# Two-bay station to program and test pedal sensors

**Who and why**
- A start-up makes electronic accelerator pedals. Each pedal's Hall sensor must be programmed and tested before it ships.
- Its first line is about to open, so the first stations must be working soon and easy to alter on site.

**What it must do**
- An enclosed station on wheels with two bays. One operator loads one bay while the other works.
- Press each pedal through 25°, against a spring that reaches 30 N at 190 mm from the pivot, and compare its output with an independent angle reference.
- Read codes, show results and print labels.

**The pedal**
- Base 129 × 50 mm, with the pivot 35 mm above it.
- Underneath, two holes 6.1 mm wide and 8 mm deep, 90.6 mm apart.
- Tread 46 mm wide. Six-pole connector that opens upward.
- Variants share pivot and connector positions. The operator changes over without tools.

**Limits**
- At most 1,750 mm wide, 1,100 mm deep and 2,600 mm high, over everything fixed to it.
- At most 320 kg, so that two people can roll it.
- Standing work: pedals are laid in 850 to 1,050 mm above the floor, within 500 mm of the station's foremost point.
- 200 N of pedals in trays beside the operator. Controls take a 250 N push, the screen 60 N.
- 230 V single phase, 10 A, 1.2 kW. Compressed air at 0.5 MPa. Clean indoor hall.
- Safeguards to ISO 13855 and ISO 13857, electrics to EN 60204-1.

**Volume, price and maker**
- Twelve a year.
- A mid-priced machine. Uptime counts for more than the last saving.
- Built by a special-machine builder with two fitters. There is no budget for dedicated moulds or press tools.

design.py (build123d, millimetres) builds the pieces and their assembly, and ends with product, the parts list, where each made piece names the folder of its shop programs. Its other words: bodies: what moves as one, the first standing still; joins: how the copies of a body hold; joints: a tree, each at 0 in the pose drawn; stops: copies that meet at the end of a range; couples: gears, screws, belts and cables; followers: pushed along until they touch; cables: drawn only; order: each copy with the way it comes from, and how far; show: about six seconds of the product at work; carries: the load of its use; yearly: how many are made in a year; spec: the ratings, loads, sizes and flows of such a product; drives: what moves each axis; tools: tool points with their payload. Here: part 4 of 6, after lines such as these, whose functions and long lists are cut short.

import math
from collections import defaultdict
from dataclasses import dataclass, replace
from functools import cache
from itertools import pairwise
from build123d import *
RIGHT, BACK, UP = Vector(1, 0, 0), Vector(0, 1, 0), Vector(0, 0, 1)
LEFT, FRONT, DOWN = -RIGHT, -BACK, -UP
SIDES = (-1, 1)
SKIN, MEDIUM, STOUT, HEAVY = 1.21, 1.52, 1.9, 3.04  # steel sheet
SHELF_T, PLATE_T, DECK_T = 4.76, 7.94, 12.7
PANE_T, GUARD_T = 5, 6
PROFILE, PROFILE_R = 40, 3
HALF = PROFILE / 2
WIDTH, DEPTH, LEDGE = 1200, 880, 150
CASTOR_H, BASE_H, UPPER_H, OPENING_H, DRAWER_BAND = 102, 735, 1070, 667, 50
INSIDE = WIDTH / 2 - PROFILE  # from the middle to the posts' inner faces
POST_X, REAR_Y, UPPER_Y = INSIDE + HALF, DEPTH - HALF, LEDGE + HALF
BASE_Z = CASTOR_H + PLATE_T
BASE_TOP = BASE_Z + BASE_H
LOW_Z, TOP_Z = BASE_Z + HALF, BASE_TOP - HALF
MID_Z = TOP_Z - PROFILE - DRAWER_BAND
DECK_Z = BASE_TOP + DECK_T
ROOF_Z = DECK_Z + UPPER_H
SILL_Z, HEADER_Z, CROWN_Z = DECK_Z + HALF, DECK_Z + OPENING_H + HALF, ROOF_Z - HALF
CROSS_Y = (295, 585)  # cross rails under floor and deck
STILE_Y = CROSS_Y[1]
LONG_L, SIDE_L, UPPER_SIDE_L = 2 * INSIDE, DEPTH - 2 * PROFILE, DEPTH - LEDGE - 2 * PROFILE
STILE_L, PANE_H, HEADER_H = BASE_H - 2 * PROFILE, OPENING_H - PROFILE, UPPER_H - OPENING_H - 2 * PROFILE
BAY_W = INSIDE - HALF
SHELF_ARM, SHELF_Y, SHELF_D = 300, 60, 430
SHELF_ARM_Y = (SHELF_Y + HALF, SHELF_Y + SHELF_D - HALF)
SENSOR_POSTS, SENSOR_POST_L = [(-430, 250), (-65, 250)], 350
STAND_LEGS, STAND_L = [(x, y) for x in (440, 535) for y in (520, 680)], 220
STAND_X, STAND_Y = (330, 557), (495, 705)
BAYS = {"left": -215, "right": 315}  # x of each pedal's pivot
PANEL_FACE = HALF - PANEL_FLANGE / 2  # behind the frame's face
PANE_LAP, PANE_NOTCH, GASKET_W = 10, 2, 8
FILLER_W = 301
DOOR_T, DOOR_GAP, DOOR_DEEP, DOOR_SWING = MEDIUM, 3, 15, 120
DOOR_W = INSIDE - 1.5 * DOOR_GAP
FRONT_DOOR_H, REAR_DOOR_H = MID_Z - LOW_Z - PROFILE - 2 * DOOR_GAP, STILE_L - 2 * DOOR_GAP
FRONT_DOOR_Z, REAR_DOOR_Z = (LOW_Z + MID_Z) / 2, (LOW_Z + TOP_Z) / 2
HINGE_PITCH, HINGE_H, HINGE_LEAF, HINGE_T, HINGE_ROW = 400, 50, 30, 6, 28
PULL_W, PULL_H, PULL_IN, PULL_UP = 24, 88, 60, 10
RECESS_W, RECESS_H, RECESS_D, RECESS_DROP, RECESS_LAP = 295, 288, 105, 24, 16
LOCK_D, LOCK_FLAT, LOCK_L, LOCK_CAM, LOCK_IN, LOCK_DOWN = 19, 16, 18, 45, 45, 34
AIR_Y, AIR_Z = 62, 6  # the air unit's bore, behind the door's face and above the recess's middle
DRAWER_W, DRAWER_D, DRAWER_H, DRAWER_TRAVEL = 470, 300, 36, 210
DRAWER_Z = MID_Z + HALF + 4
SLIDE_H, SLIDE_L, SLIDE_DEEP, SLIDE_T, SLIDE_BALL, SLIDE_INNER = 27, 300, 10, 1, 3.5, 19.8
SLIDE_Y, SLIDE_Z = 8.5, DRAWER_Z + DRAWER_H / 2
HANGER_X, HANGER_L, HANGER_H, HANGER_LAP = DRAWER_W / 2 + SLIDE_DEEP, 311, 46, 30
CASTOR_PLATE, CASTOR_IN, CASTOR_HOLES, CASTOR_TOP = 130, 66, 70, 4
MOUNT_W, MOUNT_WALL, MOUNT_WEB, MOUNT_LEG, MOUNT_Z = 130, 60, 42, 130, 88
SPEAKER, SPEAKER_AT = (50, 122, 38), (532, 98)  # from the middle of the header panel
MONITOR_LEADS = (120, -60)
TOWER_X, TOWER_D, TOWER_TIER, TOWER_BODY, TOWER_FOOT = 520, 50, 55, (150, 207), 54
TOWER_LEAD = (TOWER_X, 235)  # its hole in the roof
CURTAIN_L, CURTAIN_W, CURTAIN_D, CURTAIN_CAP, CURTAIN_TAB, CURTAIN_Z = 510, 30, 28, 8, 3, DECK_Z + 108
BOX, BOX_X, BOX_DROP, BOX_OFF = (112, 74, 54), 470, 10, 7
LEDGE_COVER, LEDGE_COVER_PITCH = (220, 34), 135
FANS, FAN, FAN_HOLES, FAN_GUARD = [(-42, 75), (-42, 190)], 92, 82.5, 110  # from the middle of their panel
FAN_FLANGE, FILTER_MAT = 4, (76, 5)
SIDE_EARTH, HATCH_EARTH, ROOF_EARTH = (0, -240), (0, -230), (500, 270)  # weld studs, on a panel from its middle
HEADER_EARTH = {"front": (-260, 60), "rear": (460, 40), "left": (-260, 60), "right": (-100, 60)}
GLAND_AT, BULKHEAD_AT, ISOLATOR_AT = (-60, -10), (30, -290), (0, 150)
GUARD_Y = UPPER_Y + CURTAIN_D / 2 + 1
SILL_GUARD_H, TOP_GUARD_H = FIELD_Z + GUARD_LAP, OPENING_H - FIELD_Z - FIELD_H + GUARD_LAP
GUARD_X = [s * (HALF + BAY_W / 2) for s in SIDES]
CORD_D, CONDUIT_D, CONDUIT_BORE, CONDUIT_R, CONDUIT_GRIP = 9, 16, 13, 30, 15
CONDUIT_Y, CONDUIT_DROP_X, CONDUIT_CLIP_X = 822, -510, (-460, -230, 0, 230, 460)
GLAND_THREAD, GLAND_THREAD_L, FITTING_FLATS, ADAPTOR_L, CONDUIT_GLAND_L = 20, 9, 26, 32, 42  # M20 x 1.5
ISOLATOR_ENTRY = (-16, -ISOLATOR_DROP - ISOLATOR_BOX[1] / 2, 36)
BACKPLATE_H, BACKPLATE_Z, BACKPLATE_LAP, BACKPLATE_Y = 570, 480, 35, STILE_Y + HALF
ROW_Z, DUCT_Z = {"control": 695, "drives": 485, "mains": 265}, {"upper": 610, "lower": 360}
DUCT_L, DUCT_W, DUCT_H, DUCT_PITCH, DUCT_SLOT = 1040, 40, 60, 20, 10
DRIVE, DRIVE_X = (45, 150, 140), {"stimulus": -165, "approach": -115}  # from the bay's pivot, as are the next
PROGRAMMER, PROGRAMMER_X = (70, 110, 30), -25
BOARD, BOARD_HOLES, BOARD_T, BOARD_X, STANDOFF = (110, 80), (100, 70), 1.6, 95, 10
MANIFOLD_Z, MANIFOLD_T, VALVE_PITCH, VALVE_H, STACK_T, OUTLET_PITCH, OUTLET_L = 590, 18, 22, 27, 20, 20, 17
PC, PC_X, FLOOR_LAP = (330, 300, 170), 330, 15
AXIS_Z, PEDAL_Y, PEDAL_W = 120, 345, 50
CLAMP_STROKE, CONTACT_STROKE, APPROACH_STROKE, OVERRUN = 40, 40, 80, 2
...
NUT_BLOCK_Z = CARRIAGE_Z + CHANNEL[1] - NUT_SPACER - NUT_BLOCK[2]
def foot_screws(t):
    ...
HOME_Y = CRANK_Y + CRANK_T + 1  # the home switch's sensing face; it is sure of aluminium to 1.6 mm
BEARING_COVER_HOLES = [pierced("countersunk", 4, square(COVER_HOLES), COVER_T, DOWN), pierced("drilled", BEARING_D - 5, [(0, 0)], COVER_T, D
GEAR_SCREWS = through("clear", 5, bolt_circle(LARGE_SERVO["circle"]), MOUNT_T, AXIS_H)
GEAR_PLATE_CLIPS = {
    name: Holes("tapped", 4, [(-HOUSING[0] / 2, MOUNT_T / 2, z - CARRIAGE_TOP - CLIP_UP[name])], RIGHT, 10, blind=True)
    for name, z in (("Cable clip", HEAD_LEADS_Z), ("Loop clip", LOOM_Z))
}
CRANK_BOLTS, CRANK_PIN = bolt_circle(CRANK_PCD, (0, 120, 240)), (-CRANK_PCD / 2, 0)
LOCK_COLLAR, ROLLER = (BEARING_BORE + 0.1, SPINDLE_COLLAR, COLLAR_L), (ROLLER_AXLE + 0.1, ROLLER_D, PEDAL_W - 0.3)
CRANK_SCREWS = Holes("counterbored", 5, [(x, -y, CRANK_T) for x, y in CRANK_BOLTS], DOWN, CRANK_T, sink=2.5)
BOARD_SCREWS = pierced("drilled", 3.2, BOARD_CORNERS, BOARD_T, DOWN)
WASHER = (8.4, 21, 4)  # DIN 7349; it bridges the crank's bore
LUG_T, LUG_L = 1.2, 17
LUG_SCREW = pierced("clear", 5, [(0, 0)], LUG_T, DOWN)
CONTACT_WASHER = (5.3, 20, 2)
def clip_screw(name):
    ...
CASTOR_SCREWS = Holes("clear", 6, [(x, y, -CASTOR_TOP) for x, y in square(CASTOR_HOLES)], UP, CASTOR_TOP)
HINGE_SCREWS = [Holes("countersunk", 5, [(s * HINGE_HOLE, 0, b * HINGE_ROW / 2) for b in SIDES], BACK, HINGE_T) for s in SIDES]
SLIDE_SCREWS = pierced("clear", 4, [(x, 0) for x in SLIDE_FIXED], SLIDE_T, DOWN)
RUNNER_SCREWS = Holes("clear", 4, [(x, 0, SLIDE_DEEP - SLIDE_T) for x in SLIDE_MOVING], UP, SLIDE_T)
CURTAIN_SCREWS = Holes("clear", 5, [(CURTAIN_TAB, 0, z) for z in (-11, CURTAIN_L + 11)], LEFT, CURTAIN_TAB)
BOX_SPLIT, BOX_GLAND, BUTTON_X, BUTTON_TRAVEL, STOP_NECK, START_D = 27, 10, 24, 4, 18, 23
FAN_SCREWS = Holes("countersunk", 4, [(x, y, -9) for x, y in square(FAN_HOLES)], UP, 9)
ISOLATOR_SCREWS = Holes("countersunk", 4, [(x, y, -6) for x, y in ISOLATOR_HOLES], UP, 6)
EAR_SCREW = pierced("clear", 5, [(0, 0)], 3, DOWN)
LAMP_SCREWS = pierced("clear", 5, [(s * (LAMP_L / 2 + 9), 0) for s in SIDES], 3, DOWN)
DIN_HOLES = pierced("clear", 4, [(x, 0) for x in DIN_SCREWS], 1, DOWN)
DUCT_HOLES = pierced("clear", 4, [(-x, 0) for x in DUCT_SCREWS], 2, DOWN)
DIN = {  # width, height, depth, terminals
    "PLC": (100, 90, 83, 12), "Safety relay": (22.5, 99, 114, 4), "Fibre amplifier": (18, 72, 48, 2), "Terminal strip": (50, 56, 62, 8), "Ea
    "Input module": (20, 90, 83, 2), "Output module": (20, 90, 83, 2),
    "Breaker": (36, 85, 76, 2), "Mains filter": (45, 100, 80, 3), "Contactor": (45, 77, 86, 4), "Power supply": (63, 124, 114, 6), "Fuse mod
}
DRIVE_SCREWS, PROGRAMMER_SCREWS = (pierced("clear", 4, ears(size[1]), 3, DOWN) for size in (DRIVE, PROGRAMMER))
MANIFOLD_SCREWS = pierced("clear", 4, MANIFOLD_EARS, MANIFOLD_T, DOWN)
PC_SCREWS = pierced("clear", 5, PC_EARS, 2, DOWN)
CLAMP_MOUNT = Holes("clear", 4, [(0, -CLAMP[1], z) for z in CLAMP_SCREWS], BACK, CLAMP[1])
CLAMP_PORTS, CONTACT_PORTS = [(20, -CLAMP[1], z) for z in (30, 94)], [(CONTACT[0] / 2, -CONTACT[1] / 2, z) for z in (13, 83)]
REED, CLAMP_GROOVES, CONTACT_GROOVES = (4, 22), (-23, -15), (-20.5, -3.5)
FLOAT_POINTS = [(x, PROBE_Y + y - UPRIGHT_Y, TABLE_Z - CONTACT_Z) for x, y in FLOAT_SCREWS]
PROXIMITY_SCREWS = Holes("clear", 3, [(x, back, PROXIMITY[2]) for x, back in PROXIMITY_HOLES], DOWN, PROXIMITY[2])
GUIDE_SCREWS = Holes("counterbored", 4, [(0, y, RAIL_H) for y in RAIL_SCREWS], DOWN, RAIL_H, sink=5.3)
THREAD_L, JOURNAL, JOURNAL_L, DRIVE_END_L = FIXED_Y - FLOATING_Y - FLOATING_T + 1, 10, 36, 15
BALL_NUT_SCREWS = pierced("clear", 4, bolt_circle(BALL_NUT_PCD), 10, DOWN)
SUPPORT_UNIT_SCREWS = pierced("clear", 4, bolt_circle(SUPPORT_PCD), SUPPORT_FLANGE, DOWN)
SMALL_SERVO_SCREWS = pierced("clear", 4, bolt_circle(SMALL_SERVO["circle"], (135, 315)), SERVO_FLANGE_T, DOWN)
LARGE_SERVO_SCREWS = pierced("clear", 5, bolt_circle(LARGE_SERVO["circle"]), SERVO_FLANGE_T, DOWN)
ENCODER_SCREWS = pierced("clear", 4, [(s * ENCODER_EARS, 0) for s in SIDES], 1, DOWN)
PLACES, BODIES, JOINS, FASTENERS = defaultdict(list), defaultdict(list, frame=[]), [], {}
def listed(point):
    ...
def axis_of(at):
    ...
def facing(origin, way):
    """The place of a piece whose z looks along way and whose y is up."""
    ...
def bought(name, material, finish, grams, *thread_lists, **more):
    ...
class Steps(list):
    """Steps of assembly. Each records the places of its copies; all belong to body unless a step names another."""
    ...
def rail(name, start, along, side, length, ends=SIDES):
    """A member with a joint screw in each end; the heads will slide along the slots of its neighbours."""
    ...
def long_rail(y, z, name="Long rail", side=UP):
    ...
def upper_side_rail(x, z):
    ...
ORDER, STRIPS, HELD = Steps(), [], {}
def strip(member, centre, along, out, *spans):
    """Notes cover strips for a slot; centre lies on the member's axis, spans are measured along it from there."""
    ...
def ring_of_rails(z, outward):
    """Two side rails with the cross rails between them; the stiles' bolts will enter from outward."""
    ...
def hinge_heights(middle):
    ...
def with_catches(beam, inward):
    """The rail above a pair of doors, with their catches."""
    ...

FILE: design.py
def build_base():
    posts = ORDER.fit("Front post", [Pos(s * POST_X, HALF, BASE_Z) for s in SIDES])
    rear_posts = ORDER.fit("Rear post", [Pos(s * POST_X, REAR_Y, BASE_Z) for s in SIDES], BACK, 50)
    HELD["front posts"] = posts
    low, high = hinge_heights(FRONT_DOOR_Z)
    for s, post, rear_post in zip(SIDES, posts, rear_posts):
        strip(post, (s * POST_X, HALF, 0), UP, FRONT, (BASE_Z, low - HINGE_H / 2), (low + HINGE_H / 2, high - HINGE_H / 2), (high + HINGE_H / 2, BASE_TOP))
        strip(post, (s * POST_X, HALF, BASE_Z), UP, RIGHT * s, (0, BASE_H))
        strip(rear_post, (s * POST_X, REAR_Y, BASE_Z), UP, RIGHT * s, (0, BASE_H))

    ring, sides = ring_of_rails(LOW_Z, DOWN)
    for s in SIDES:
        stile = ring.fit("Stile", Pos(s * POST_X, STILE_Y, LOW_Z + HALF), UP, 20)
        ring.fasten("Cap", 45, STILE_BOLT, sides[s].at)
        strip(stile, (s * POST_X, STILE_Y, LOW_Z + HALF), UP, RIGHT * s, (0, STILE_L))
    ORDER.group(ring, UP, BASE_H)
    for y in (HALF, REAR_Y):
        bottom = long_rail(y, LOW_Z)
        ORDER.group(bottom, UP, BASE_H)
        if y == HALF:
            strip(bottom.member, (0, y, LOW_Z), RIGHT, FRONT, about(LONG_L))

    for x, y, way in ((-1, 0, RIGHT), (1, 0, BACK), (1, DEPTH, LEFT), (-1, DEPTH, FRONT)):
        at = place((x * WIDTH / 2, y, CASTOR_H), UP, way)
        for holes, slot in zip(CASTOR_RAIL_SCREWS, (way, UP.cross(way))):
            ORDER.hammer_nuts(holes, at, slot)
        ORDER.fit("Castor plate", at, DOWN, 20)
        ORDER.fasten("Sunk", 20, CASTOR_POST_SCREW, at)
        for holes in CASTOR_RAIL_SCREWS:
            ORDER.fasten("Sunk", 16, holes, at)
        castor = place((at * Pos(CASTOR_IN, CASTOR_IN)).position, UP, BACK if y else FRONT)
        ORDER.unit(("Castor body", "Castor wheel", "Castor foot"), castor, DOWN, 20, ("frame", f"wheel {len(PLACES['Castor body']) + 1}", "frame"))
        ORDER.fasten("Button", 10, CASTOR_SCREWS, castor)

    floor = Pos(0, DEPTH / 2, LOW_Z + HALF)
    ORDER.hammer_nuts(PC_SCREWS, PC_AT, RIGHT, SKIN)
    ORDER.hammer_nuts(FLOOR_SCREWS, floor, RIGHT)
    pan = Steps()
    pan.clinch([FLOOR_REAR_CLIPS, FLOOR_SIDE_CLIP], floor, pan.fit("Floor", floor))
    clips = pan.clip("Loom clip", FLOOR_REAR_CLIPS, floor, BACK) + pan.clip("Loom clip", FLOOR_SIDE_CLIP, floor, RIGHT)
    ORDER.group(pan, UP, BASE_H)
    ORDER.fasten("Button", 10, FLOOR_SCREWS, floor)
    ORDER.fit("Computer", PC_AT, UP, BASE_H)
    ORDER.fasten("Button", 12, PC_SCREWS, PC_AT)
    for holes in BACKPLATE_SCREWS:
        ORDER.hammer_nuts(holes, BACKPLATE_AT, UP)
    ORDER.group(backplate(), UP, BASE_H)
    for holes in BACKPLATE_SCREWS:
        ORDER.fasten("Button", 12, holes, BACKPLATE_AT)

    for at in BASE_PANELS_AT:
        ORDER.group(earthed("Base side panel", at, panel_lug(at)), UP, BASE_H)
    panel = earthed("Fan panel", FAN_PANEL_AT, panel_lug(FAN_PANEL_AT))
    for x, y in FANS:
        at = FAN_PANEL_AT * Pos(-x, y)
        panel.unit(("Fan guard", "Filter mat"), at, LEFT, 20)
        panel.fit("Fan", at * Pos(0, 0, SKIN), RIGHT, 20)
        panel.fasten("Sunk", 20, FAN_SCREWS, at)
        for seat in FAN_SCREWS.exits(at, SKIN + FAN_FLANGE):  # each nut comes in between the fan's flanges
            outward = seat.position - (at * Pos(0, 0, SKIN + FAN_FLANGE)).position
            panel.fit("Nut M4", seat, path=[listed(RIGHT * 8), listed(outward.normalized() * 14), listed(RIGHT * 30)])
    panel.fit("Mains gland", GLAND_PLACE, LEFT, 30)
    panel.fit("Conduit adaptor", ADAPTOR_PLACE, RIGHT, 30)
    for name, way in (("Air bulkhead", LEFT), ("Bulkhead nut", RIGHT)):
        panel.fit(name, FAN_PANEL_AT * Pos(-BULKHEAD_AT[0], BULKHEAD_AT[1]), way, 30)
    ORDER.group(panel, UP, BASE_H)
    panel, at = earthed("Vent panel", VENT_PANEL_AT, panel_lug(VENT_PANEL_AT)), ISOLATOR_PLACE
    panel.fit("Isolator", at, LEFT, 20)
    panel.fit("Conduit gland", ENTRY_PLACE, DOWN, 30)
    HELD["isolator"] = panel.unit(("Isolator plate", "Isolator knob"), at, RIGHT, 30, ("frame", "isolator knob"))
    panel.fasten("Sunk", 16, ISOLATOR_SCREWS, at)
    ORDER.group(panel, UP, BASE_H)
    conduit = ORDER.fit("Mains conduit", Pos(GLAND_PLACE.position), in_place="threaded")
    JOINS.extend([conduit, clip, "clamp"] for clip in clips)

    middle = long_rail(HALF, MID_Z)
    HELD["middle rail"] = middle.member
    strip(middle.member, (0, HALF, MID_Z), RIGHT, FRONT, about(LONG_L))
    ORDER.group(with_catches(middle, BACK), UP, 150)
    for at in FILLERS_AT:
        panel = earthed("Filler panel", at, filler_lug(at))
        grommet(panel, 12, at * Pos(BUTTON_LEAD_X, 0), panel.sheet)
        ORDER.group(panel, UP, 120)

    ring, sides = ring_of_rails(TOP_Z, UP)
    front = long_rail(HALF, TOP_Z)
    ring.group(front, FRONT, 20)
    box = (BOX[0] - 22) / 2
    strip(front.member, (0, HALF, TOP_Z), RIGHT, FRONT, (-INSIDE, -BOX_X - box), (box - BOX_X, BOX_X - box), (BOX_X + box, INSIDE))
    strip(front.member, (0, HALF, TOP_Z), RIGHT, UP, (-INSIDE, -LEDGE_COVER[0] / 2), (LEDGE_COVER[0] / 2, INSIDE))
    for s in SIDES:
        at = place((s * (HANGER_X + STOUT), HANGER_MID, TOP_Z - HALF), UP, LEFT * s)
        hanger = Steps()
        hanger.clinch(DRAWER_HANGER_HOLES, at, hanger.fit("Drawer hanger", at))
        ring.hammer_nuts(HANGER_SCREWS, at, RIGHT)
        ring.group(hanger, DOWN, 30)
        ring.fasten("Button", 12, HANGER_SCREWS, at)
        HELD["slide", s] = ring.fit("Slide cabinet rail", slide_at(s), LEFT * s, 20)
        ring.fasten("Button", 6, SLIDE_SCREWS, slide_at(s))
    ORDER.group(ring, UP, 120)
    ORDER.hammer_nuts(LUG_SCREW, FRAME_LUG, RIGHT, CONTACT_WASHER[2])
    ORDER.fit("Contact washer", FRAME_LUG * Pos(0, 0, -CONTACT_WASHER[2]), BACK, 30)
    ORDER.fit("Earth lug", FRAME_LUG, BACK, 30)
    ORDER.fasten("Button", 12, LUG_SCREW, FRAME_LUG)
    ORDER.group(with_catches(long_rail(REAR_Y, TOP_Z), FRONT), UP, 90)
    for s in SIDES:
        ORDER.fasten("Cap", 45, STILE_BOLT, sides[s].at)

    shelf = Steps()
    at = place((WIDTH / 2 + SHELF_ARM + HALF, SHELF_Y, TOP_Z), BACK, RIGHT)
    edge = shelf.fit("Shelf rail", at)
    strip(edge, at.position, BACK, RIGHT, (0, SHELF_D))
    for y, way in zip(SHELF_ARM_Y, (FRONT, BACK)):
        arm = rail("Shelf arm", (WIDTH / 2, y, TOP_Z), RIGHT, UP, SHELF_ARM, ends=(1,))
        shelf.group(arm, way, 60)
        strip(arm.member, (WIDTH / 2, y, TOP_Z), RIGHT, way, (0, SHELF_ARM))
        shelf.fit("End cap", place(Vector(at.position.X, y, TOP_Z) + way * HALF, way, RIGHT), way, 20, (edge, "press"))
    shelf.mount("Shelf top", Pos(WIDTH / 2, SHELF_Y, BASE_TOP), UP, SHELF_TOP_HOLES[0], RIGHT, 16, "Sunk")
    ORDER.group(shelf, RIGHT, 30)
    ORDER.fasten("Cap", 45, SHELF_BOLTS, sides[1].at)


SIDE_PANEL_X, REAR_PANEL_Y, BAND_Z = WIDTH / 2 - PANEL_FACE, DEPTH - PROFILE - VENT_PANEL_W / 2, (MID_Z + TOP_Z) / 2
FAN_PANEL_AT, VENT_PANEL_AT = (facing((s * SIDE_PANEL_X, REAR_PANEL_Y, REAR_DOOR_Z), LEFT * s) for s in SIDES)
BASE_PANELS_AT = [facing((s * SIDE_PANEL_X, PROFILE + BASE_PANEL_W / 2, REAR_DOOR_Z), LEFT * s) for s in SIDES]
FILLERS_AT = [place((s * (INSIDE - FILLER_W / 2), PANEL_FACE, BAND_Z), BACK, RIGHT * s) for s in SIDES]
FRAME_LUG = place((0, CROSS_Y[1] + HALF + CONTACT_WASHER[2], TOP_Z), BACK, DOWN)
PC_AT = Pos(PC_X, CROSS_Y[0], LOW_Z + HALF + SKIN)
BACKPLATE_AT = facing((0, BACKPLATE_Y, BACKPLATE_Z), FRONT)
GLAND_PLACE, ISOLATOR_PLACE = FAN_PANEL_AT * Pos(-GLAND_AT[0], GLAND_AT[1]), VENT_PANEL_AT * Pos(*ISOLATOR_AT)
ADAPTOR_PLACE, ENTRY_PLACE = GLAND_PLACE * Pos(0, 0, SKIN), ISOLATOR_PLACE * place(ISOLATOR_ENTRY, FRONT)


def conduit_way():
    """From the adaptor on the mains gland down to the floor, along it, and up into the isolator."""
    start, end = ((at * Pos(0, 0, length - CONDUIT_GRIP)).position for at, length in ((ADAPTOR_PLACE, ADAPTOR_L), (ENTRY_PLACE, CONDUIT_GLAND_L)))
    low = LOW_Z + HALF + SKIN + CLIP_OUT["Loom clip"]
    on_floor = [Vector(x, y, low) for x, y in ((CONDUIT_DROP_X, CONDUIT_Y), (end.X, CONDUIT_Y), (end.X, end.Y))]
    return [start, Vector(CONDUIT_DROP_X, start.Y, start.Z), *on_floor, end]


def panel_lug(at, stud=SIDE_EARTH, turn=-90):
    return at * Pos(*stud, SKIN + 1) * Rot(Z=turn)


def filler_lug(at):
    return panel_lug(at, (0, 0), 0)


def earthed(name, at, lug):
    """A panel with its weld stud and earth lug."""
    steps = Steps()
    steps.sheet = steps.fit(name, at)
    steps.earth(lug, steps.sheet)
    return steps


def slide_at(s):
    return place((s * HANGER_X, SLIDE_Y, SLIDE_Z), LEFT * s, BACK)


def grommet(steps, hole, at, sheet, way=None):
    steps.fit(f"Grommet {hole}", at, way or axis_of(at), 10, (sheet, "snap"))


# What clips on the two rails, and where
BAY_DEVICES = {"axis terminals": ("Terminal strip", -140), "relay": ("Safety relay", -60), "amplifier": ("Fibre amplifier", 90), "sensor terminals": ("Terminal strip", 140)}
CONTROL_ROW = {
    "fuses": ("Fuse module", -30), "PLC": ("PLC", 60), "inputs": ("Input module", 120), "outputs": ("Output module", 140),
    "stop relay": ("Safety relay", 340), "service": ("Terminal strip", 510),
}
CONTROL_ROW |= {(side, key): (name, bay + x) for side, bay in BAYS.items() for key, (name, x) in BAY_DEVICES.items()}
MAINS_ROW = {
    "breaker": ("Breaker", 480), "filter": ("Mains filter", 420), "supply": ("Power supply", 60), "earth": ("Earth terminals", -80),
    ("left", "contactor"): ("Contactor", -260), ("right", "contactor"): ("Contactor", 260),
}


def on_panel(x, z, out=0):
    return facing((x, BACKPLATE_Y + out, z), BACK)


def manifold_at(bay):
    return facing((bay + AIR_HOLE[0], BACKPLATE_Y - STOUT, MANIFOLD_Z), FRONT)


def backplate():
    steps = Steps()
    steps.clinch(BACKPLATE_HOLES, BACKPLATE_AT, steps.fit("Backplate", BACKPLATE_AT))
    for row, devices in (("control", CONTROL_ROW), ("mains", MAINS_ROW)):
        din_rail = steps.fit("DIN rail", on_panel(0, ROW_Z[row]), BACK, 20)
        steps.fasten("Button", 6, DIN_HOLES, on_panel(0, ROW_Z[row]))
        for name, x in devices.values():
            steps.fit(name, on_panel(x, ROW_Z[row]), BACK, 20, (din_rail, "snap"))
    for z in DUCT_Z.values():
        duct = steps.fit("Wiring duct", on_panel(0, z), BACK, 20)
        steps.fasten("Button", 6, DUCT_HOLES, on_panel(0, z))
        steps.fit("Duct lid", on_panel(0, z), BACK, 20, (duct, "snap"))
    for bay in BAYS.values():
        for name, x, holes in (("Stimulus drive", DRIVE_X["stimulus"], DRIVE_SCREWS), ("Approach drive", DRIVE_X["approach"], DRIVE_SCREWS), ("Programmer", PROGRAMMER_X, PROGRAMMER_SCREWS)):
            steps.fit(name, on_panel(bay + x, ROW_Z["drives"]), BACK, 20)
            steps.fasten("Button", 8, holes, on_panel(bay + x, ROW_Z["drives"]))
        steps.fit("Standoff", [on_panel(bay + BOARD_X + x, ROW_Z["drives"] + z) for x, z in BOARD_CORNERS], BACK, 15)
        board = on_panel(bay + BOARD_X, ROW_Z["drives"], STANDOFF)
        steps.fit("Interface board", board, BACK, 20)
        steps.screws("Button", 3, 6, BOARD_SCREWS.seats(board))
        steps.fit("Valve manifold", manifold_at(bay), FRONT, 20)
        steps.fasten("Cap", 25, MANIFOLD_SCREWS, manifold_at(bay))
        steps.nuts(4, MANIFOLD_SCREWS.exits(manifold_at(bay), STOUT))
    return steps


def bed_lug(side):
    return place((BAYS[side] + BED_EARTH[0], BED_EARTH[1], DECK_Z + BED_T), UP, LEFT)


def check_valves(side):
    """Where the valves sit in each cylinder's lower and upper port."""
    return {
        "clamp": [Pos(BAYS[side], UPRIGHT_Y, DECK_Z + CLAMP_Z) * place(p, FRONT, RIGHT) for p in CLAMP_PORTS],
        "contact": [Pos(BAYS[side] + CONTACT_X, UPRIGHT_Y, DECK_Z + CONTACT_Z) * place(p, RIGHT, BACK) for p in CONTACT_PORTS],
    }


def socket_bracket_at(side):
    return Pos(BAYS[side] + CONTACT_X, TABLE_Y, DECK_Z + HEAD_SOCKET_Z)

def fixture(side):
    """One bay's mechanism, built on a surface plate."""
    origin = Vector(BAYS[side], 0, DECK_Z)
    at = lambda x, y, z: Pos(origin + Vector(x, y, z))
    rearward = lambda y, z: facing(origin + Vector(0, y, z), BACK)
    carriage, screw, crank, rotor = (f"{side} {name}" for name in ("carriage", "screw", "crank", "rotor"))
    steps, bed_at, kept = Steps(), Pos(origin), HELD.setdefault(side, {})
    bed = steps.fit("Fixture bed", bed_at)
    steps.dowels(20, [origin + Vector(x, y, 2) for x, y in BED_PINS], UP, bed)
    steps.fit("Earth lug", bed_lug(side), UP, 10)
    steps.fasten("Button", 12, LUG_SCREW, bed_lug(side))

    # The riser
    if side == "left":
        steps.fit("Window wall", at(0, RISER_Y[0] - RISER_T / 2, BED_T), UP, 20)
    else:
        steps.fit("Riser wall", at(sum(RISER_X), RISER_Y[0] + RISER_T / 2, BED_T) * Rot(Z=180), UP, 20)
    wall = steps.fit("Riser wall", at(0, RISER_Y[1] - RISER_T / 2, BED_T), UP, 20)
    steps.fit("Locating pin", [at(x, y, CHANGE_Z - RISER_PIN_DEEP) for x, y in CHANGE_PINS], UP, 20, (wall, "press"))
    steps.fasten("Cap", 20, BED_RISER_SCREWS, bed_at)

    # A4: rails, pushed against the bed's land, and limit switches
    for s in SIDES:
        steps.fit("Guide rail", at(s * RAIL_X, RAIL_Y, BED_T), UP, 20)
        steps.fasten("Cap", 20, GUIDE_SCREWS, at(s * RAIL_X, RAIL_Y, BED_T))
        steps.fit("Guide block", at(s * RAIL_X, BLOCK_Y, BED_T), BACK, RAIL_L, body=carriage)
    for y, turned_over in zip(LIMIT_Y, (Pos(0, 0, -SWITCH_PLATE_T), Rot(Y=180))):
        switch = at(LIMIT_X, y, BED_T + SWITCH_PLATE_T) * Rot(Z=90)
        steps.fit("Switch plate", switch * turned_over, UP, 20)
        steps.fit("Proximity switch", switch, UP, 20)
        steps.fasten("Cap", 25, PROXIMITY_SCREWS, switch)
    steps.screws("Cap", 4, 16, [at(x, y, BED_T + SWITCH_PLATE_T) for x, y in BED_SWITCH_SCREWS])

    # A3: the spindle in its housing
    head, housing_at = Steps(carriage), at(0, HOUSING_Y, CARRIAGE_TOP)
    housing = head.fit("Spindle housing", housing_at)
    stacked = lambda y: rearward(BEARING_Y + y, AXIS_Z)
    rear = BEARING_W + SPACER_L
    head.put([head.copy("Spindle outer ring", stacked(rear)), head.copy("Spindle inner ring", stacked(rear - PRELOAD), crank)], FRONT, HOUSING[1])
    head.fit("Outer spacer", stacked(BEARING_W), FRONT, HOUSING[1])
    head.fit("Inner spacer", stacked(BEARING_W), FRONT, HOUSING[1], body=crank)
    head.unit(("Spindle outer ring", "Spindle inner ring"), stacked(0), FRONT, HOUSING[1], (carriage, crank))
    cover = facing(origin + Vector(0, BEARING_Y, AXIS_Z), FRONT)
    head.fit("Bearing cover", cover, FRONT, 20)
    head.fasten("Sunk", 12, BEARING_COVER_HOLES[0], cover)
    head.fit("Stop pin", place(origin + Vector(0, HOUSING_Y + STOP_DEEP, AXIS_Z - STOP_R), FRONT), FRONT, STOP_PIN, (housing, "press"))
    hub, arm = origin + Vector(0, CRANK_Y + CRANK_T, AXIS_Z), Vector(*polar(1, CRANK_ANGLE)).rotate(Axis.X, 90)
    spindle = head.fit("Spindle", place(hub, BACK, arm), FRONT, SPINDLE_L, body=crank)
    crank_at = place(hub, FRONT, arm)
    head.dowels(12, [(crank_at * Pos(*CRANK_PIN, -6)).position], FRONT, spindle, CRANK_DOWEL, crank)
    head.fit("Lock collar", stacked(BEARING_STACK - PRELOAD), BACK, 70, body=crank)
    head.fit("Spindle nut", stacked(BEARING_STACK - PRELOAD + COLLAR_L), BACK, 70, body=crank)
    tether = rearward(HOUSING_Y + HOUSING[1], AXIS_Z)
    _, disc = head.unit(("Reference encoder", "Encoder hub"), tether, BACK, 70, (carriage, crank))
    head.fasten("Button", 8, ENCODER_SCREWS, tether)
    bellows = head.fit("Bellows coupling", rearward(COUPLING_Y, AXIS_Z), BACK, 30, (spindle, "clamp"), crank)
    switch = at(0, HOME_Y, CARRIAGE_TOP + HOUSING[2])
    head.fit("Proximity switch", switch, UP, 20)
    head.fasten("Cap", 25, PROXIMITY_SCREWS, switch)

    # The gear is screwed to its plate on the bench, and coupled to the spindle before both go on the carriage
    gear, plate_at = Steps(carriage), at(0, GEAR_PLATE_Y, CARRIAGE_TOP)
    gear.fit("Gear plate", plate_at)
    for name, holes in GEAR_PLATE_CLIPS.items():
        gear.clip(name, holes, plate_at)
    _, kept["gear output"], kept["gear input"] = gear.unit(("Gear housing", "Gear output", "Gear input"), rearward(GEAR_Y, AXIS_Z), BACK, 50, (carriage, crank, rotor))
    gear.fasten("Cap", 20, GEAR_SCREWS, plate_at)
    head.group(gear, BACK, 50)

    # The ball screw takes its nut block and both bearing blocks on the bench, and comes down on their dowels
    feed, nut_at = Steps(carriage), rearward(NUT_BLOCK_Y + NUT_BLOCK[1], SCREW_Z)
    feed.fit("Nut block", at(0, NUT_BLOCK_Y, NUT_BLOCK_Z))
    kept["ball screw"] = [feed.copy("Ball screw", rearward(FIXED_Y, SCREW_Z), screw), feed.copy("Ball nut", nut_at)]
    feed.put(kept["ball screw"], BACK, 200)
    feed.fasten("Cap", 20, BALL_NUT_SCREWS, nut_at)
    end, journal = Steps(), FIXED_Y - THREAD_L
    end.fit("Floating block", at(0, FLOATING_Y, BED_T))
    _, inner = end.unit(("Floating outer ring", "Floating inner ring"), rearward(journal - 7, SCREW_Z), BACK, 20, ("frame", screw))
    kept["buffers"] = [end.fit("Buffer", rearward(FLOATING_Y + FLOATING_T, BUFFER_Z), BACK, 15)]
    feed.group(end, FRONT, 20)
    feed.fit("Circlip", rearward(journal - 7.8, SCREW_Z), FRONT, 15, (kept["ball screw"][0], "snap"), screw)
    end = Steps()
    end.fit("Fixed block", at(0, FIXED_Y, BED_T))
    kept["buffers"].append(end.fit("Buffer", facing(origin + Vector(0, FIXED_Y, BUFFER_Z), FRONT), FRONT, 15))
    end.unit(("Support unit", "Support sleeve"), rearward(FIXED_Y + FIXED_T, SCREW_Z), BACK, 30, ("frame", screw))
    end.fasten("Cap", 20, SUPPORT_UNIT_SCREWS, rearward(FIXED_Y + FIXED_T, SCREW_Z))
    feed.group(end, BACK, 70)
    feed.fit("Support nut", rearward(FIXED_Y + FIXED_T + SUPPORT_FLANGE + 1, SCREW_Z), BACK, 30, body=screw)
    coupling = feed.fit("Screw coupling", rearward(FIXED_Y + JOURNAL_L + 4, SCREW_Z), BACK, 20, (kept["ball screw"][0], "clamp"), screw)
    steps.group(feed, UP, 60)
    steps.fit("Motor plate", at(0, MOTOR_PLATE_Y, BED_T), path=[listed(UP * 15), listed(BACK * 120)])
    for y, t in ((FLOATING_Y, FLOATING_T), (FIXED_Y, FIXED_T), (MOTOR_PLATE_Y, MOUNT_T)):
        steps.fasten("Cap", 25, foot_screws(t), at(0, y, BED_T))
    kept["approach"] = steps.unit(("Approach motor", "Approach rotor"), rearward(MOTOR_PLATE_Y + MOUNT_T, SCREW_Z), BACK, 30, ("frame", screw))
    steps.fasten("Cap", 16, SMALL_SERVO_SCREWS, rearward(MOTOR_PLATE_Y + MOUNT_T, SCREW_Z))

    # The carriage, with spindle head and motor
    slide, carriage_at = Steps(carriage), at(0, CARRIAGE_Y, CARRIAGE_Z)
    kept["carriage"] = slide.fit("Carriage", carriage_at)
    slide.dowels(20, [origin + Vector(x, CARRIAGE_Y + y, CARRIAGE_Z + CHANNEL[1]) for x in TOWER_DOWEL_X for y in TOWER_Y], UP, kept["carriage"])
    slide.group(head, UP, 20)
    for holes in CARRIAGE_TOWER_SCREWS:
        slide.fasten("Cap", 25, holes, carriage_at)
    kept["stimulus"] = slide.unit(("Stimulus motor", "Stimulus rotor"), rearward(GEAR_Y + GEAR_L, AXIS_Z), BACK, 50, (carriage, rotor))
    slide.fasten("Cap", 16, LARGE_SERVO_SCREWS, rearward(GEAR_Y + GEAR_L, AXIS_Z))

    # With the nut beside the fixed bearing, the gap over the nut block is measured, and the spacer ground to it within 0.01.
    # The block's two screws have 0.25 of room either way, and are tightened last, at that end of the stroke
    steps.fit("Nut spacer", at(0, NUT_BLOCK_Y, NUT_BLOCK_Z + NUT_BLOCK[2]), UP, 20, body=carriage)
    steps.group(slide, UP, 60)
    steps.fasten("Cap", 20, CARRIAGE_BLOCK_SCREWS, carriage_at, carriage)
    steps.fasten("Cap", 16, CARRIAGE_NUT_SCREWS, carriage_at, carriage)
    JOINS.extend([
        [disc, spindle, "clamp"], [bellows, kept["gear output"], "clamp"], [kept["gear input"], kept["stimulus"][1], "clamp"],
        [inner, kept["ball screw"][0], "press"], [coupling, kept["approach"][1], "clamp"],
    ])

    # The crank; change plate and nest with a pedal; and the roller over its tread
    lever = Steps(crank)
    kept["crank"] = lever.fit("Crank", crank_at)
    lever.fit("Roller stud", crank_at * Pos(CRANK_R, 0, CRANK_T), FRONT, 20)
    behind = crank_at * Pos(CRANK_R, 0) * Rot(X=180)
    lever.fit("Stud washer", behind, BACK, 10)
    lever.screws("Button", 8, 16, [behind * Pos(0, 0, WASHER[2])])
    steps.group(lever, FRONT, 20)
    steps.fasten("Cap", 16, CRANK_SCREWS, crank_at, crank)
    plate = steps.fit("Change plate", at(0, 0, CHANGE_Z), UP, 20)
    steps.fit("Thumb screw", CHANGE_SCREWS.seats(at(0, 0, CHANGE_Z)), UP, 30)
    for name, (x, y) in zip(("Locating pin", "Diamond pin"), NEST_PINS):
        steps.fit(name, place(origin + Vector(x, PEDAL_Y + y, NEST_Z - PIN_SHANK), UP, Vector(NEST_PINS[0]) - NEST_PINS[1]), UP, 20, (plate, "press"))
    nest = steps.fit("Nest", at(0, PEDAL_Y, NEST_Z), UP, 20)
    steps.fasten("Sunk", 16, NEST_HOLES[0], at(0, PEDAL_Y, NEST_Z))
    kept["pedal"], kept["tread"] = steps.unit(("Pedal housing", "Pedal arm"), at(0, PEDAL_Y, AXIS_Z), UP, 20, ("frame", f"{side} pedal"))
    JOINS.append([kept["pedal"], nest, "rests"])
    kept["roller"] = steps.fit("Roller", crank_at * Pos(CRANK_R, 0, CRANK_T + STUD_L + (PEDAL_W - ROLLER[2]) / 2), FRONT, 60, body=crank)
    steps.fit("Roller axle", crank_at * Pos(CRANK_R, 0, CRANK_T + STUD_L), FRONT, 70, body=crank)

    # A1 and A2 on the upright
    tower, upright_at = Steps(), at(0, UPRIGHT_Y, BED_T)
    tower.fit("Upright", upright_at)
    tower.clip("Probe cable clip", UPRIGHT_CLIP, upright_at, BACK)
    tower.fit("Gusset", at(GUSSET_X, GUSSET_Y, BED_T), BACK, 20)
    tower.fasten("Cap", 20, UPRIGHT_GUSSET_SCREW, upright_at)
    tower.fit("Fibre head", [facing(origin + Vector(x, UPRIGHT_Y + UPRIGHT_T, z), BACK) for x, z in FIBRES], BACK, 20)
    clamp_at, contact_at = at(0, UPRIGHT_Y, CLAMP_Z), at(CONTACT_X, UPRIGHT_Y, CONTACT_Z)
    kept["clamp"] = tower.unit(("Clamp cylinder", "Clamp rods"), clamp_at, FRONT, 20, ("frame", f"{side} clamp"))
    tower.fasten("Cap", 35, CLAMP_MOUNT, clamp_at)
    pad = clamp_at * Pos(0, -CLAMP[1] / 2, -CLAMP_STROKE - 1 - CLAMP_PLATE)
    kept["pad"] = tower.fit("Clamp pad", pad, DOWN, 20, body=f"{side} clamp")
    tower.fasten("Cap", 16, CLAMP_PAD_HOLES[0], pad, f"{side} clamp")
    kept["contact"] = tower.unit(("Contact slide", "Contact table"), contact_at, FRONT, 20, ("frame", f"{side} contact"))
    tower.fasten("Button", 20, UPRIGHT_CONTACT_SCREWS, upright_at)
    probes = Steps(f"{side} contact")
    kept["probe block"] = probes.fit("Probe block", at(CONTACT_X, PROBE_Y, TABLE_Z))
    probes.fit("Spring probe", [at(CONTACT_X + x, PROBE_Y, PROBE_TIP) for x, _ in PROBE_ROW], DOWN, 40, (kept["probe block"], "press"))
    tower.group(probes, DOWN, 20)
    tower.fit("Float screw", [contact_at * place(p, DOWN) for p in FLOAT_POINTS], DOWN, 30, body=f"{side} contact")
    outlet, bracket_at = Steps(f"{side} contact"), socket_bracket_at(side)
    outlet.fit("Socket bracket", bracket_at)
    for name, way, out in (("Head socket", LEFT, 0), ("Head socket nut", RIGHT, STOUT), ("Head plug", RIGHT, HEAD_THREAD_L)):
        outlet.fit(name, bracket_at * HEAD_SOCKET_AT * Pos(0, 0, out), way, 15)
    outlet.fit("Clip spacer", SPACER_STUD.seats(bracket_at), RIGHT, 15)
    outlet.nuts(4, SPACER_STUD.exits(bracket_at))
    outlet.clip("Probe cable clip", SPACER_CLIP, bracket_at, FRONT)
    tower.group(outlet, FRONT, 40)
    tower.fasten("Button", 8, BRACKET_SCREWS, bracket_at, f"{side} contact")
    for pair in check_valves(side).values():
        tower.fit("Check valve", pair, axis_of(pair[0]), 15)
    for cylinder, at_cylinder, reeds in ((kept["clamp"][0], clamp_at, CLAMP_REEDS), (kept["contact"][0], contact_at, CONTACT_REEDS)):
        tower.fit("Reed switch", [at_cylinder * Pos(p) for p in reeds], UP, CLAMP[2], (cylinder, "clamp"))
    steps.group(tower, UP, 60)
    steps.fasten("Cap", 20, BED_UPRIGHT_SCREWS, bed_at)
    return steps


GEAR_Y = GEAR_PLATE_Y + MOUNT_T
CLAMP_REEDS = [(x, REED[0] / 2 - CLAMP[1], z) for x, z in zip(CLAMP_GROOVES, (40, 40 + CLAMP_STROKE))]
CONTACT_REEDS = [((CONTACT[0] - REED[0]) / 2, y, z) for y, z in zip(CONTACT_GROOVES, (28, 28 + CONTACT_STROKE))]
UPPER_MID_Y, PANE_Z, HEADER_MID_Z = (UPPER_Y + REAR_Y) / 2, (SILL_Z + HEADER_Z) / 2, (HEADER_Z + CROWN_Z) / 2
HEADER_FACE = Vector(0, LEDGE + PANEL_FACE, HEADER_MID_Z)
MONITOR_AT = place(HEADER_FACE + UP * MOUNT_Z + VESA_CENTRE, MONITOR_FACING, RIGHT)
SPEAKER_PLACE = facing(HEADER_FACE + Vector(SPEAKER_AT[0], 0, SPEAKER_AT[1]), FRONT)
LAMP_X, PRINTER_AT = HALF + BAY_W / 2, Vector(sum(STAND_X) / 2, sum(STAND_Y) / 2, DECK_Z + STAND_L + PLATE_T)
CURTAINS = {"left": ((-INSIDE, RIGHT), (-HALF, LEFT)), "right": ((HALF, RIGHT), (INSIDE, LEFT))}
POST_DEVICES = {  # on the sensor posts: post, face, height of the screw
    "Code reader": (0, FRONT, 312), "Reader interface": (0, LEFT, 255), "Pass lamp": (1, LEFT, 338),
}
MOUSE_AT, KEYBOARD_Y = Pos(315, 136, DECK_Z) * Rot(Z=-50), 100
DECK_LUG = place(Vector(DECK_EARTH.points[0]) + UP * BASE_TOP, DOWN, BACK)
ROOF_LUG = place((*ROOF_EARTH, ROOF_Z - 1), DOWN, RIGHT)
HATCHES_AT = {side: facing((s * LAMP_X, DEPTH + SKIN, PANE_Z), FRONT) for s, side in zip(SIDES, BAYS)}
HEADER_PANELS_AT = {
    "front": facing(HEADER_FACE, BACK), "rear": facing((0, DEPTH - PANEL_FACE, HEADER_MID_Z), FRONT),
    **{side: facing((s * SIDE_PANEL_X, UPPER_MID_Y, HEADER_MID_Z), LEFT * s) for s, side in zip(SIDES, BAYS)},
}

# The header's cables run in clips along the front and the right top rail, and down the rear right post
TRUNK_X, TRUNK_Z = INSIDE - CLIP_OUT["Frame clip"], CROWN_Z - CLIP_UP["Frame clip"]
TRUNK_Y = (LEDGE + PROFILE + CLIP_OUT["Frame clip"], REAR_Y - CLIP_UP["Frame clip"])
TRUNK_CLIPS = {
    "front": [place((x, LEDGE + PROFILE, CROWN_Z), BACK, RIGHT) for x in (-450, -180, 180, 400)],
    "side": [place((INSIDE, y, CROWN_Z), LEFT, BACK) for y in (300, 520, 740)],
    "post": [place((INSIDE, REAR_Y, DECK_Z + z), LEFT, DOWN) for z in (200, 410, 620)],
}


def trunk_clips(steps, member):
    for at in TRUNK_CLIPS[member]:
        steps.mount("Frame clip", at, axis_of(at), clip_screw("Frame clip"), Plane(at).x_dir, 12)


def header_lug(name):
    return panel_lug(HEADER_PANELS_AT[name], HEADER_EARTH[name], 90)


def post_device_at(name):
    post, way, z = POST_DEVICES[name]
    return facing(Vector(*SENSOR_POSTS[post], DECK_Z + z) + way * HALF, way)


def glaze(name, x):
    steps, centre = Steps(), Vector(x, UPPER_MID_Y, PANE_Z)
    pane = steps.fit(name, facing(centre + LEFT * PANE_T / 2, RIGHT))
    for gasket_name, out, reach in (("Level gasket", UP, PANE_H), ("Level gasket", DOWN, PANE_H), ("Upright gasket", FRONT, UPPER_SIDE_L), ("Upright gasket", BACK, UPPER_SIDE_L)):
        steps.fit(gasket_name, place(centre + out * (reach / 2 + PANE_LAP), RIGHT.cross(out), RIGHT), out, 20, (pane, "clamp"))
    return steps


def build_chamber():
    steps, deck_at = Steps(), Pos(0, 0, BASE_TOP)
    deck = steps.fit("Deck", deck_at)
    for (x, y), post in zip(UPPER_POSTS, steps.fit("Upper post", [Pos(x, y, DECK_Z) for x, y in UPPER_POSTS], UP, 20)):
        for out in (Vector(x, 0, 0).normalized(), FRONT)[: 2 if y == UPPER_Y else 1]:
            strip(post, (x, y, DECK_Z), UP, out, (0, UPPER_H))
    strip(steps.fit("Centre post", Pos(0, UPPER_Y, DECK_Z), UP, 20), (0, UPPER_Y, DECK_Z), UP, FRONT, (0, OPENING_H))
    for (x, y), post in zip(SENSOR_POSTS, steps.fit("Sensor post", [Pos(x, y, DECK_Z) for x, y in SENSOR_POSTS], UP, 20)):
        steps.fit("End cap", Pos(x, y, DECK_Z + SENSOR_POST_L), UP, 20, (post, "press"))
    steps.fit("Stand leg", [Pos(x, y, DECK_Z) for x, y in STAND_LEGS], UP, 20)
    steps.fasten("Sunk", 25, DECK_POST_SCREWS, deck_at)
    steps.fit("Earth lug", DECK_LUG, DOWN, 10)
    steps.fasten("Button", 12, LUG_SCREW, DECK_LUG)
    steps.clip("Loop clip", DECK_CLIPS, deck_at, RIGHT)
    steps.fit("Large bush", [Pos(x, y, DECK_Z) for x, y in BIG_BUSHES], UP, 20, (deck, "snap"))
    steps.fit("Small bush", [Pos(x, y, DECK_Z) for x, y in CURTAIN_HOLES], UP, 20, (deck, "snap"))
    steps.dowels(20, [(bay + x, y, DECK_Z - 10) for bay in BAYS.values() for x, y in BED_DOWELS], UP, deck)
    for name in POST_DEVICES:
        steps.mount(name, post_device_at(name), POST_DEVICES[name][1], EAR_SCREW, UP, 12)
    ORDER.hammer_nuts(DECK_SIDE_SCREWS, deck_at, BACK)
    ORDER.hammer_nuts(DECK_CROSS_SCREWS, deck_at, RIGHT)
    ORDER.group(steps, UP, 30)
    for holes in (DECK_SIDE_SCREWS, DECK_CROSS_SCREWS):
        ORDER.fasten("Sunk", 20, holes, deck_at)
    for side, bay in BAYS.items():
        ORDER.group(fixture(side), UP, UPPER_H)
        ORDER.fasten("Cap", 20, BED_DECK_SCREWS, Pos(bay, 0, DECK_Z))
    stand_at = Pos(STAND_X[0], STAND_Y[0], DECK_Z + STAND_L)
    stand = ORDER.fit("Stand top", stand_at, UP, UPPER_H)
    ORDER.fasten("Sunk", 20, STAND_TOP_HOLES[0], stand_at)
    ORDER.fit("Label printer", Pos(PRINTER_AT), UP, UPPER_H, (stand, "rests"))
    ORDER.fit("Mouse", MOUSE_AT, UP, 50, (deck, "rests"))

    sills = long_rail(REAR_Y, SILL_Z, "Header rail", DOWN)
    sills.group(upper_side_rail(0, SILL_Z), RIGHT, WIDTH / 2)
    sills.fit("Back post", Pos(0, REAR_Y, SILL_Z + HALF), UP, 20)
    sills.fasten("Cap", 45, CENTRE_BOLT, sills.at)
    ORDER.group(sills, UP, UPPER_H)
    side_rails(SILL_Z)
    for name, x in (("Side pane", -POST_X), ("Divider pane", 0), ("Side pane", POST_X)):
        ORDER.group(glaze(name, x), UP, UPPER_H)

    header, rear = long_rail(UPPER_Y, HEADER_Z, "Header rail"), long_rail(REAR_Y, HEADER_Z, "Header rail")
    strip(header.member, (0, UPPER_Y, HEADER_Z), RIGHT, FRONT, about(LONG_L))
    header.group(upper_side_rail(0, HEADER_Z), RIGHT, WIDTH / 2)
    header.group(rear, RIGHT, WIDTH / 2)
    for s in SIDES:
        header.mount("Chamber lamp", facing((s * LAMP_X, LEDGE + PROFILE, HEADER_Z), BACK), BACK, LAMP_SCREWS, RIGHT, 12)
    ORDER.group(header, UP, UPPER_H - OPENING_H + 20)
    for beam in (header, rear):
        ORDER.fasten("Cap", 45, CENTRE_BOLT, beam.at)
    side_rails(HEADER_Z)

    at = HEADER_PANELS_AT["front"]
    front = earthed("Header front panel", at, header_lug("front"))
    grommet(front, 25, at * Pos(-MONITOR_LEADS[0], MONITOR_LEADS[1]), front.sheet)
    grommet(front, 12, at * Pos(-SPEAKER_AT[0], SPEAKER_AT[1]), front.sheet)
    ORDER.group(front, UP, HEADER_H + 60)
    ORDER.fit("Speaker", SPEAKER_PLACE, FRONT, 60)
    ORDER.fasten("Button", 10, SPEAKER_SCREWS, at)
    for name, key in (("Header rear panel", "rear"), ("Header side panel", "left"), ("Header side panel", "right")):
        ORDER.group(earthed(name, HEADER_PANELS_AT[key], header_lug(key)), UP, HEADER_H + 60)
    for y in (UPPER_Y, REAR_Y):
        crown = long_rail(y, CROWN_Z)
        if y == UPPER_Y:
            trunk_clips(crown, "front")
            strip(crown.member, (0, y, CROWN_Z), RIGHT, FRONT, about(LONG_L))
        ORDER.group(crown, UP, 60)
    side_rails(CROWN_Z)
    trunk_clips(ORDER, "post")
    screen, bracket_at, stay_at = Steps(), Pos(HEADER_FACE + UP * MOUNT_Z), Pos(0, LEDGE + PROFILE, CROWN_Z)
    screen.clinch(MONITOR_BRACKET_HOLES, bracket_at, screen.fit("Monitor bracket", bracket_at))
    screen.unit(("Monitor", "Monitor screen"), MONITOR_AT, MONITOR_FACING, 20)
    screen.fasten("Button", 10, VESA_SCREWS, bracket_at)
    ORDER.mount("Monitor stay", stay_at, BACK, STAY_RAIL_SCREWS, RIGHT, 12)
    ORDER.group(screen, FRONT, 60)
    ORDER.fit("Button screw M5x10", STAY_PANEL_SCREWS.seats(stay_at), path=[listed(BACK * 60), listed(UP * 150)])  # through the open roof
    tower_at = Pos(TOWER_X, UPPER_Y, ROOF_Z + SKIN)
    ORDER.hammer_nuts(TOWER_SCREWS, tower_at, RIGHT, SKIN)
    roof_at = Pos(0, 0, ROOF_Z)
    roof = earthed("Roof", roof_at, ROOF_LUG)
    grommet(roof, 12, roof_at * Pos(TOWER_LEAD), roof.sheet)
    ORDER.hammer_nuts(ROOF_SCREWS, roof_at, RIGHT)
    ORDER.group(roof, UP, 30)
    ORDER.fasten("Button", 10, ROOF_SCREWS, roof_at)
    ORDER.unit(("Stack light stem", "Green tier", "Amber tier", "Red tier"), tower_at, UP, 20)
    ORDER.fasten("Button", 16, TOWER_SCREWS, tower_at)
    for at in HATCHES_AT.values():
        ORDER.hammer_nuts(HATCH_SCREWS, at, RIGHT)
        ORDER.group(earthed("Chamber back panel", at, panel_lug(at, HATCH_EARTH)), BACK, 30)
        ORDER.fasten("Button", 10, HATCH_SCREWS, at)


def side_rails(z):
    for s in SIDES:
        side = upper_side_rail(s * POST_X, z)
        if s > 0 and z == CROWN_Z:
            trunk_clips(side, "side")
        ORDER.group(side, UP, round(ROOF_Z - z) + PROFILE)
        strip(side.member, (s * POST_X, UPPER_MID_Y, z), BACK, RIGHT * s, about(UPPER_SIDE_L))


DOOR_X, PIN_X = (DOOR_GAP + DOOR_W) / 2, DOOR_W + DOOR_GAP
DOORS = {  # side, inward, middle height
    "left door": (-1, BACK, FRONT_DOOR_Z), "right door": (1, BACK, FRONT_DOOR_Z),
    "rear left door": (-1, FRONT, REAR_DOOR_Z), "rear right door": (1, FRONT, REAR_DOOR_Z),
}
RECESS_AT = facing((-DOOR_X, DOOR_T + RECESS_D, FRONT_DOOR_Z - RECESS_DROP), FRONT)
AIR_UNIT_AT = RECESS_AT * Pos(0, AIR_Z, SKIN)


def door_face(inward):
    return 0 if inward == BACK else DEPTH


def lock_point(s):
    return Vector(s * (DOOR_GAP / 2 + LOCK_IN), DEPTH, REAR_DOOR_Z + REAR_DOOR_H / 2 - LOCK_DOWN)


def door_lug(name):
    s, inward, z = DOORS[name]
    return place((s * (PIN_X - 35), door_face(inward) + inward.Y * (DOOR_T + 1), z + 140), inward, DOWN)

def hang(name):
    s, inward, z = DOORS[name]
    face, kept = door_face(inward), HELD[name]
    at, leaf = facing((s * DOOR_X, face, z), inward), Steps(name)
    sheet = kept["sheet"] = leaf.fit(name.capitalize(), at)
    recess = leaf.fit("Air recess", RECESS_AT, BACK, 20, (sheet, "weld")) if name == "left door" else None
    leaf.earth(door_lug(name), sheet)
    if recess:
        for side in SIDES:
            grommet(leaf, 25, RECESS_AT * place((side * RECESS_W / 2, AIR_Z, RECESS_D + SKIN - AIR_Y), LEFT * side), recess)
        parts = ("Air unit", "Shut-off knob", "Regulator knob", "Pressure gauge", "Pressure switch", "Dump valve coil")
        HELD["air unit"] = leaf.unit(parts, AIR_UNIT_AT, FRONT, RECESS_D + 10, (name, "shut-off knob", "regulator knob", name, name, name))
        leaf.fasten("Button", 10, AIR_UNIT_SCREWS, RECESS_AT)
    if inward == BACK:
        leaf.fit("Flush pull", facing((s * (DOOR_GAP / 2 + PULL_IN), face, z + PULL_UP), inward), FRONT, 20, (sheet, "snap"))
    else:
        lock = facing(lock_point(s), inward)
        leaf.unit(("Lock barrel", "Lock plug"), lock, BACK, 30, (name, f"{name} lock"))
        leaf.fit("Lock nut", lock, FRONT, 30)
    hinges = [place((s * PIN_X, face - inward.Y * HINGE_T, height), (LEFT * s).cross(inward), LEFT * s) for height in hinge_heights(z)]
    for hinge in hinges:
        kept["hinge"] = leaf.unit(("Hinge frame leaf", "Hinge door leaf"), hinge, -inward, 20, ("frame", name))
        leaf.fasten("Sunk", 16, HINGE_SCREWS[1], hinge)
        leaf.nuts(5, HINGE_SCREWS[1].exits(hinge, DOOR_T))
        ORDER.hammer_nuts(HINGE_SCREWS[0], hinge, UP)
    ORDER.group(leaf, -inward, RECESS_D + 30)
    for hinge in hinges:
        ORDER.fasten("Sunk", 16, HINGE_SCREWS[0], hinge)
    if inward == FRONT:
        way_in = [listed(FRONT * 30), listed(UP * (BAND_Z - lock.position.Z)), listed(FRONT * DEPTH)]
        ORDER.fit("Lock cam", lock, body=f"{name} lock", turn={"at": listed(lock.position), "axis": listed(BACK * s), "angle": 90}, path=way_in)


BUTTONS = {"stop": -BUTTON_X, "start": BUTTON_X}


def fit_out():
    for member, at, out, length in STRIPS:
        FASTENERS[f"Slot strip {length}"] = bought(f"slot cover strip for slot 8, cut to {length}", "PVC", "black plastic", round(0.022 * length, 1))
        ORDER.fit(f"Slot strip {length}", at, out, 15, (member, "snap"))
    ORDER.mount("Ledge cover", Pos(0, HALF, BASE_TOP), UP, LEDGE_COVER_SCREWS, RIGHT, 10)
    for x in GUARD_X:  # the guards come in from the front, before the curtain bars narrow the opening
        sill, top = Pos(x, GUARD_Y, DECK_Z), place((x, GUARD_Y + GUARD_T, DECK_Z + OPENING_H), DOWN, RIGHT)
        ORDER.hammer_nuts(replace(GUARD_SCREWS, size=5), top, RIGHT)
        for name, at in (("Sill guard", sill), ("Top guard", top)):
            ORDER.fit(name, at, path=[listed(axis_of(at) * 50), listed(FRONT * 2 * LEDGE)])
            ORDER.fit("Guard screw", GUARD_SCREWS.seats(at), path=[listed(axis_of(at) * (SILL_GUARD_H + 20)), listed(FRONT * 2 * LEDGE)])
    for x, way in (bar for pair in CURTAINS.values() for bar in pair):
        at = place((x, UPPER_Y, CURTAIN_Z), UP, way)
        ORDER.hammer_nuts(CURTAIN_SCREWS, at, UP)
        ends = [ORDER.copy("Curtain foot", at), ORDER.copy("Curtain head", at * Pos(0, 0, CURTAIN_L) * Rot(X=180))]
        ORDER.put([ORDER.copy("Curtain bar", at), ORDER.copy("Curtain lens", at), *ends], way, 30)
        ORDER.fasten("Button", 12, CURTAIN_SCREWS, at)
    for s, side, post in zip(SIDES, BAYS, HELD["front posts"]):
        ORDER.fit("Post cap", Pos(s * POST_X, HALF, BASE_TOP), UP, 20, (post, "press"))
        bracket, box = Pos(s * BOX_X, 0, TOP_Z), Pos(s * BOX_X, BOX_Y, TOP_Z - BOX_DROP - 2)
        ORDER.mount("Button bracket", bracket, FRONT, BOX_RAIL_SCREWS, RIGHT, 12)
        buttons = [ORDER.copy(f"{job.capitalize()} button", box * Pos(x, 0, BOX[2] + 7), f"{side} {job}") for job, x in BUTTONS.items()]
        case = [ORDER.copy("Button box", box), ORDER.copy("Button box lid", box)]
        HELD[side]["buttons"] = [[button, case[1]] for button in buttons]
        ORDER.put(case + buttons, UP, 80)
        ORDER.fasten("Button", 12, BOX_SCREWS, bracket)
    for name in reversed(DOORS):
        hang(name)

    drawer, tray_at, front_at = Steps("drawer"), Pos(0, DRAWER_D / 2, DRAWER_Z), facing((0, 0, SLIDE_Z), FRONT)
    pan = drawer.fit("Drawer tray", tray_at)
    for s in SIDES:
        HELD["runner", s] = drawer.fit("Slide drawer rail", slide_at(s), RIGHT * s, 20)
        drawer.fasten("Button", 6, RUNNER_SCREWS, slide_at(s))
        drawer.nuts(4, RUNNER_SCREWS.exits(slide_at(s), SKIN))
    HELD["drawer front"] = drawer.fit("Drawer front", front_at, FRONT, 20)
    drawer.fit("Drawer handle", front_at * Pos(0, 0, HEAVY), FRONT, 20)
    drawer.fasten("Button", 16, HANDLE_SCREWS, tray_at)
    drawer.fit("Keyboard", Pos(0, KEYBOARD_Y, DRAWER_Z + SKIN), UP, DRAWER_H + 10, (pan, "rests"))
    ORDER.group(drawer, FRONT, SLIDE_L + 20)


build_base()
build_chamber()
fit_out()

# ---------------------------------------------------------------- Cables and tubes

CABLES = []
DARK, GREY_LEAD, BLUE, TUBE, EARTH = "black rubber", "#7d8487 plastic", "#2f5fa8 plastic", "#c5d3da plastic", "#8fb52a plastic"
UNDER_DECK, UNDER_PLATE, OVERHEAD = BACKPLATE_Z + BACKPLATE_H / 2 + 20, BACKPLATE_Z - BACKPLATE_H / 2 - 20, DECK_Z + BED_T + UPRIGHT_H + 5
PC_BACK, CLEAR_Y = CROSS_Y[0] + PC[1] / 2, 490  # cables fan out behind CLEAR_Y
PLUG_AT = Pos(-1010, 370) * Rot(Z=-24)
BEND = 3.1  # least bend radius, in diameters
PILOT_BOW = 19  # the pilot tubes stand so far out of their sockets
EARTH_WAYS = iter(range(DIN["Earth terminals"][3]))
LOOM_LANES = {"power": (3, 2.5), "brake": (4.3, -2.4), "encoder": (-3.3, 1), "reference": (0.3, -4.4), "home": (-3.7, -4)}  # across and up, in a clip
TRUNK_LANES = {"video": (0, 3.1), "power": (0, -3.1), "tower": (-5, 0), "speaker": (4.5, 0)}
TRUNK_LANES |= dict(zip(("left", "rear", "roof", "front", "right", "right lamp", "left lamp"), bolt_circle(18, (20, 70, 110, 150, 210, 270, 320))))


def run(d, corners, body="frame"):
    """Points along straight runs between corners, each corner rounded."""
    corners = [Vector(c) for c in corners]
    corners = [c for c, before in zip(corners, [None, *corners]) if before is None or (c - before).length > 0.01]
    ways = [(b - a).normalized() for a, b in pairwise(corners)]
    points = [(corners[0], ways[0])]
    for corner, (way_in, way_out) in zip(corners[1:], pairwise(ways)):
        reach = BEND * d * math.tan(math.radians(way_in.get_angle(way_out)) / 2)
        points += [(corner - way_in * reach, way_in), (corner + way_out * reach, way_out)] if reach > 0.05 else []
    return [[body, listed(p), listed(way)] for p, way in [*points, (corners[-1], ways[-1])]]


def bight(start, end, body):
    """The lowest point of a half circle that hangs between two level ends."""
    across = end - start
    return [body, listed(start + across / 2 + DOWN * across.length / 2), listed(across.normalized())]


def cable(d, finish, corners, moving=None, body="frame", hanging=False):
    """A cable on one body; moving is (body, corners) of a stretch before it, with a free loop between the two, a half circle if it is hanging."""
    loop = [bight(moving[1][-1], corners[0], body)] if hanging else []
    CABLES.append({"d": d, "finish": finish, "through": (run(d, moving[1], moving[0]) if moving else []) + loop + run(d, corners, body)})


def route(start, **moves):
    """Corners of a way that changes one coordinate at a time: x=, y=, z=, then x2= and so on."""
    corners = [Vector(start)]
    for key, value in moves.items():
        corners.append(Vector(*[value if key[0] == axis else c for axis, c in zip("xyz", corners[-1])]))
    return corners


def terminal(key, face, shift=0, out=30):
    """A point on the upper (1) or lower (-1) face of a device on a DIN rail."""
    row, (name, x) = ("control", CONTROL_ROW[key]) if key in CONTROL_ROW else ("mains", MAINS_ROW[key])
    return Vector(x + shift, BACKPLATE_Y + out, ROW_Z[row] + face * DIN[name][1] / 2)


def from_above(corners, end, rise=0):
    """Goes on from corners, under the deck and over the backplate, down to a terminal."""
    (x, y, _), level = corners[-1], UNDER_DECK + rise
    return [*corners, (x, y, level), *([(x, CLEAR_Y, level)] if y < CLEAR_Y - PROFILE else []), (end.X, end.Y, level), end]


def lug_end(at):
    return (at * Pos(LUG_L, 0, 3)).position


def to_earth(d, corners, moving=None):
    """Goes on from corners, under the backplate, to the next free way of the earth terminals."""
    width, _, _, ways = DIN["Earth terminals"]
    k = next(EARTH_WAYS)
    end = terminal("earth", -1, (k + 0.5 - ways / 2) * width / ways, 12 + 4 * (k % 5))
    cable(d, EARTH, corners + route(corners[-1], z=UNDER_PLATE - 4 * (k % 4), y=end.Y, x=end.X, z2=end.Z), moving)


def duct_slot(x):
    return round(x / DUCT_PITCH) * DUCT_PITCH


def through_duct(d, finish, duct, start, end, lane=0):
    """A wire from start into a slot of the duct, along it and out to end."""
    cable(d, finish, route((duct_slot(start.X), start.Y, start.Z), z=DUCT_Z[duct] + lane, x=duct_slot(end.X), z2=end.Z))
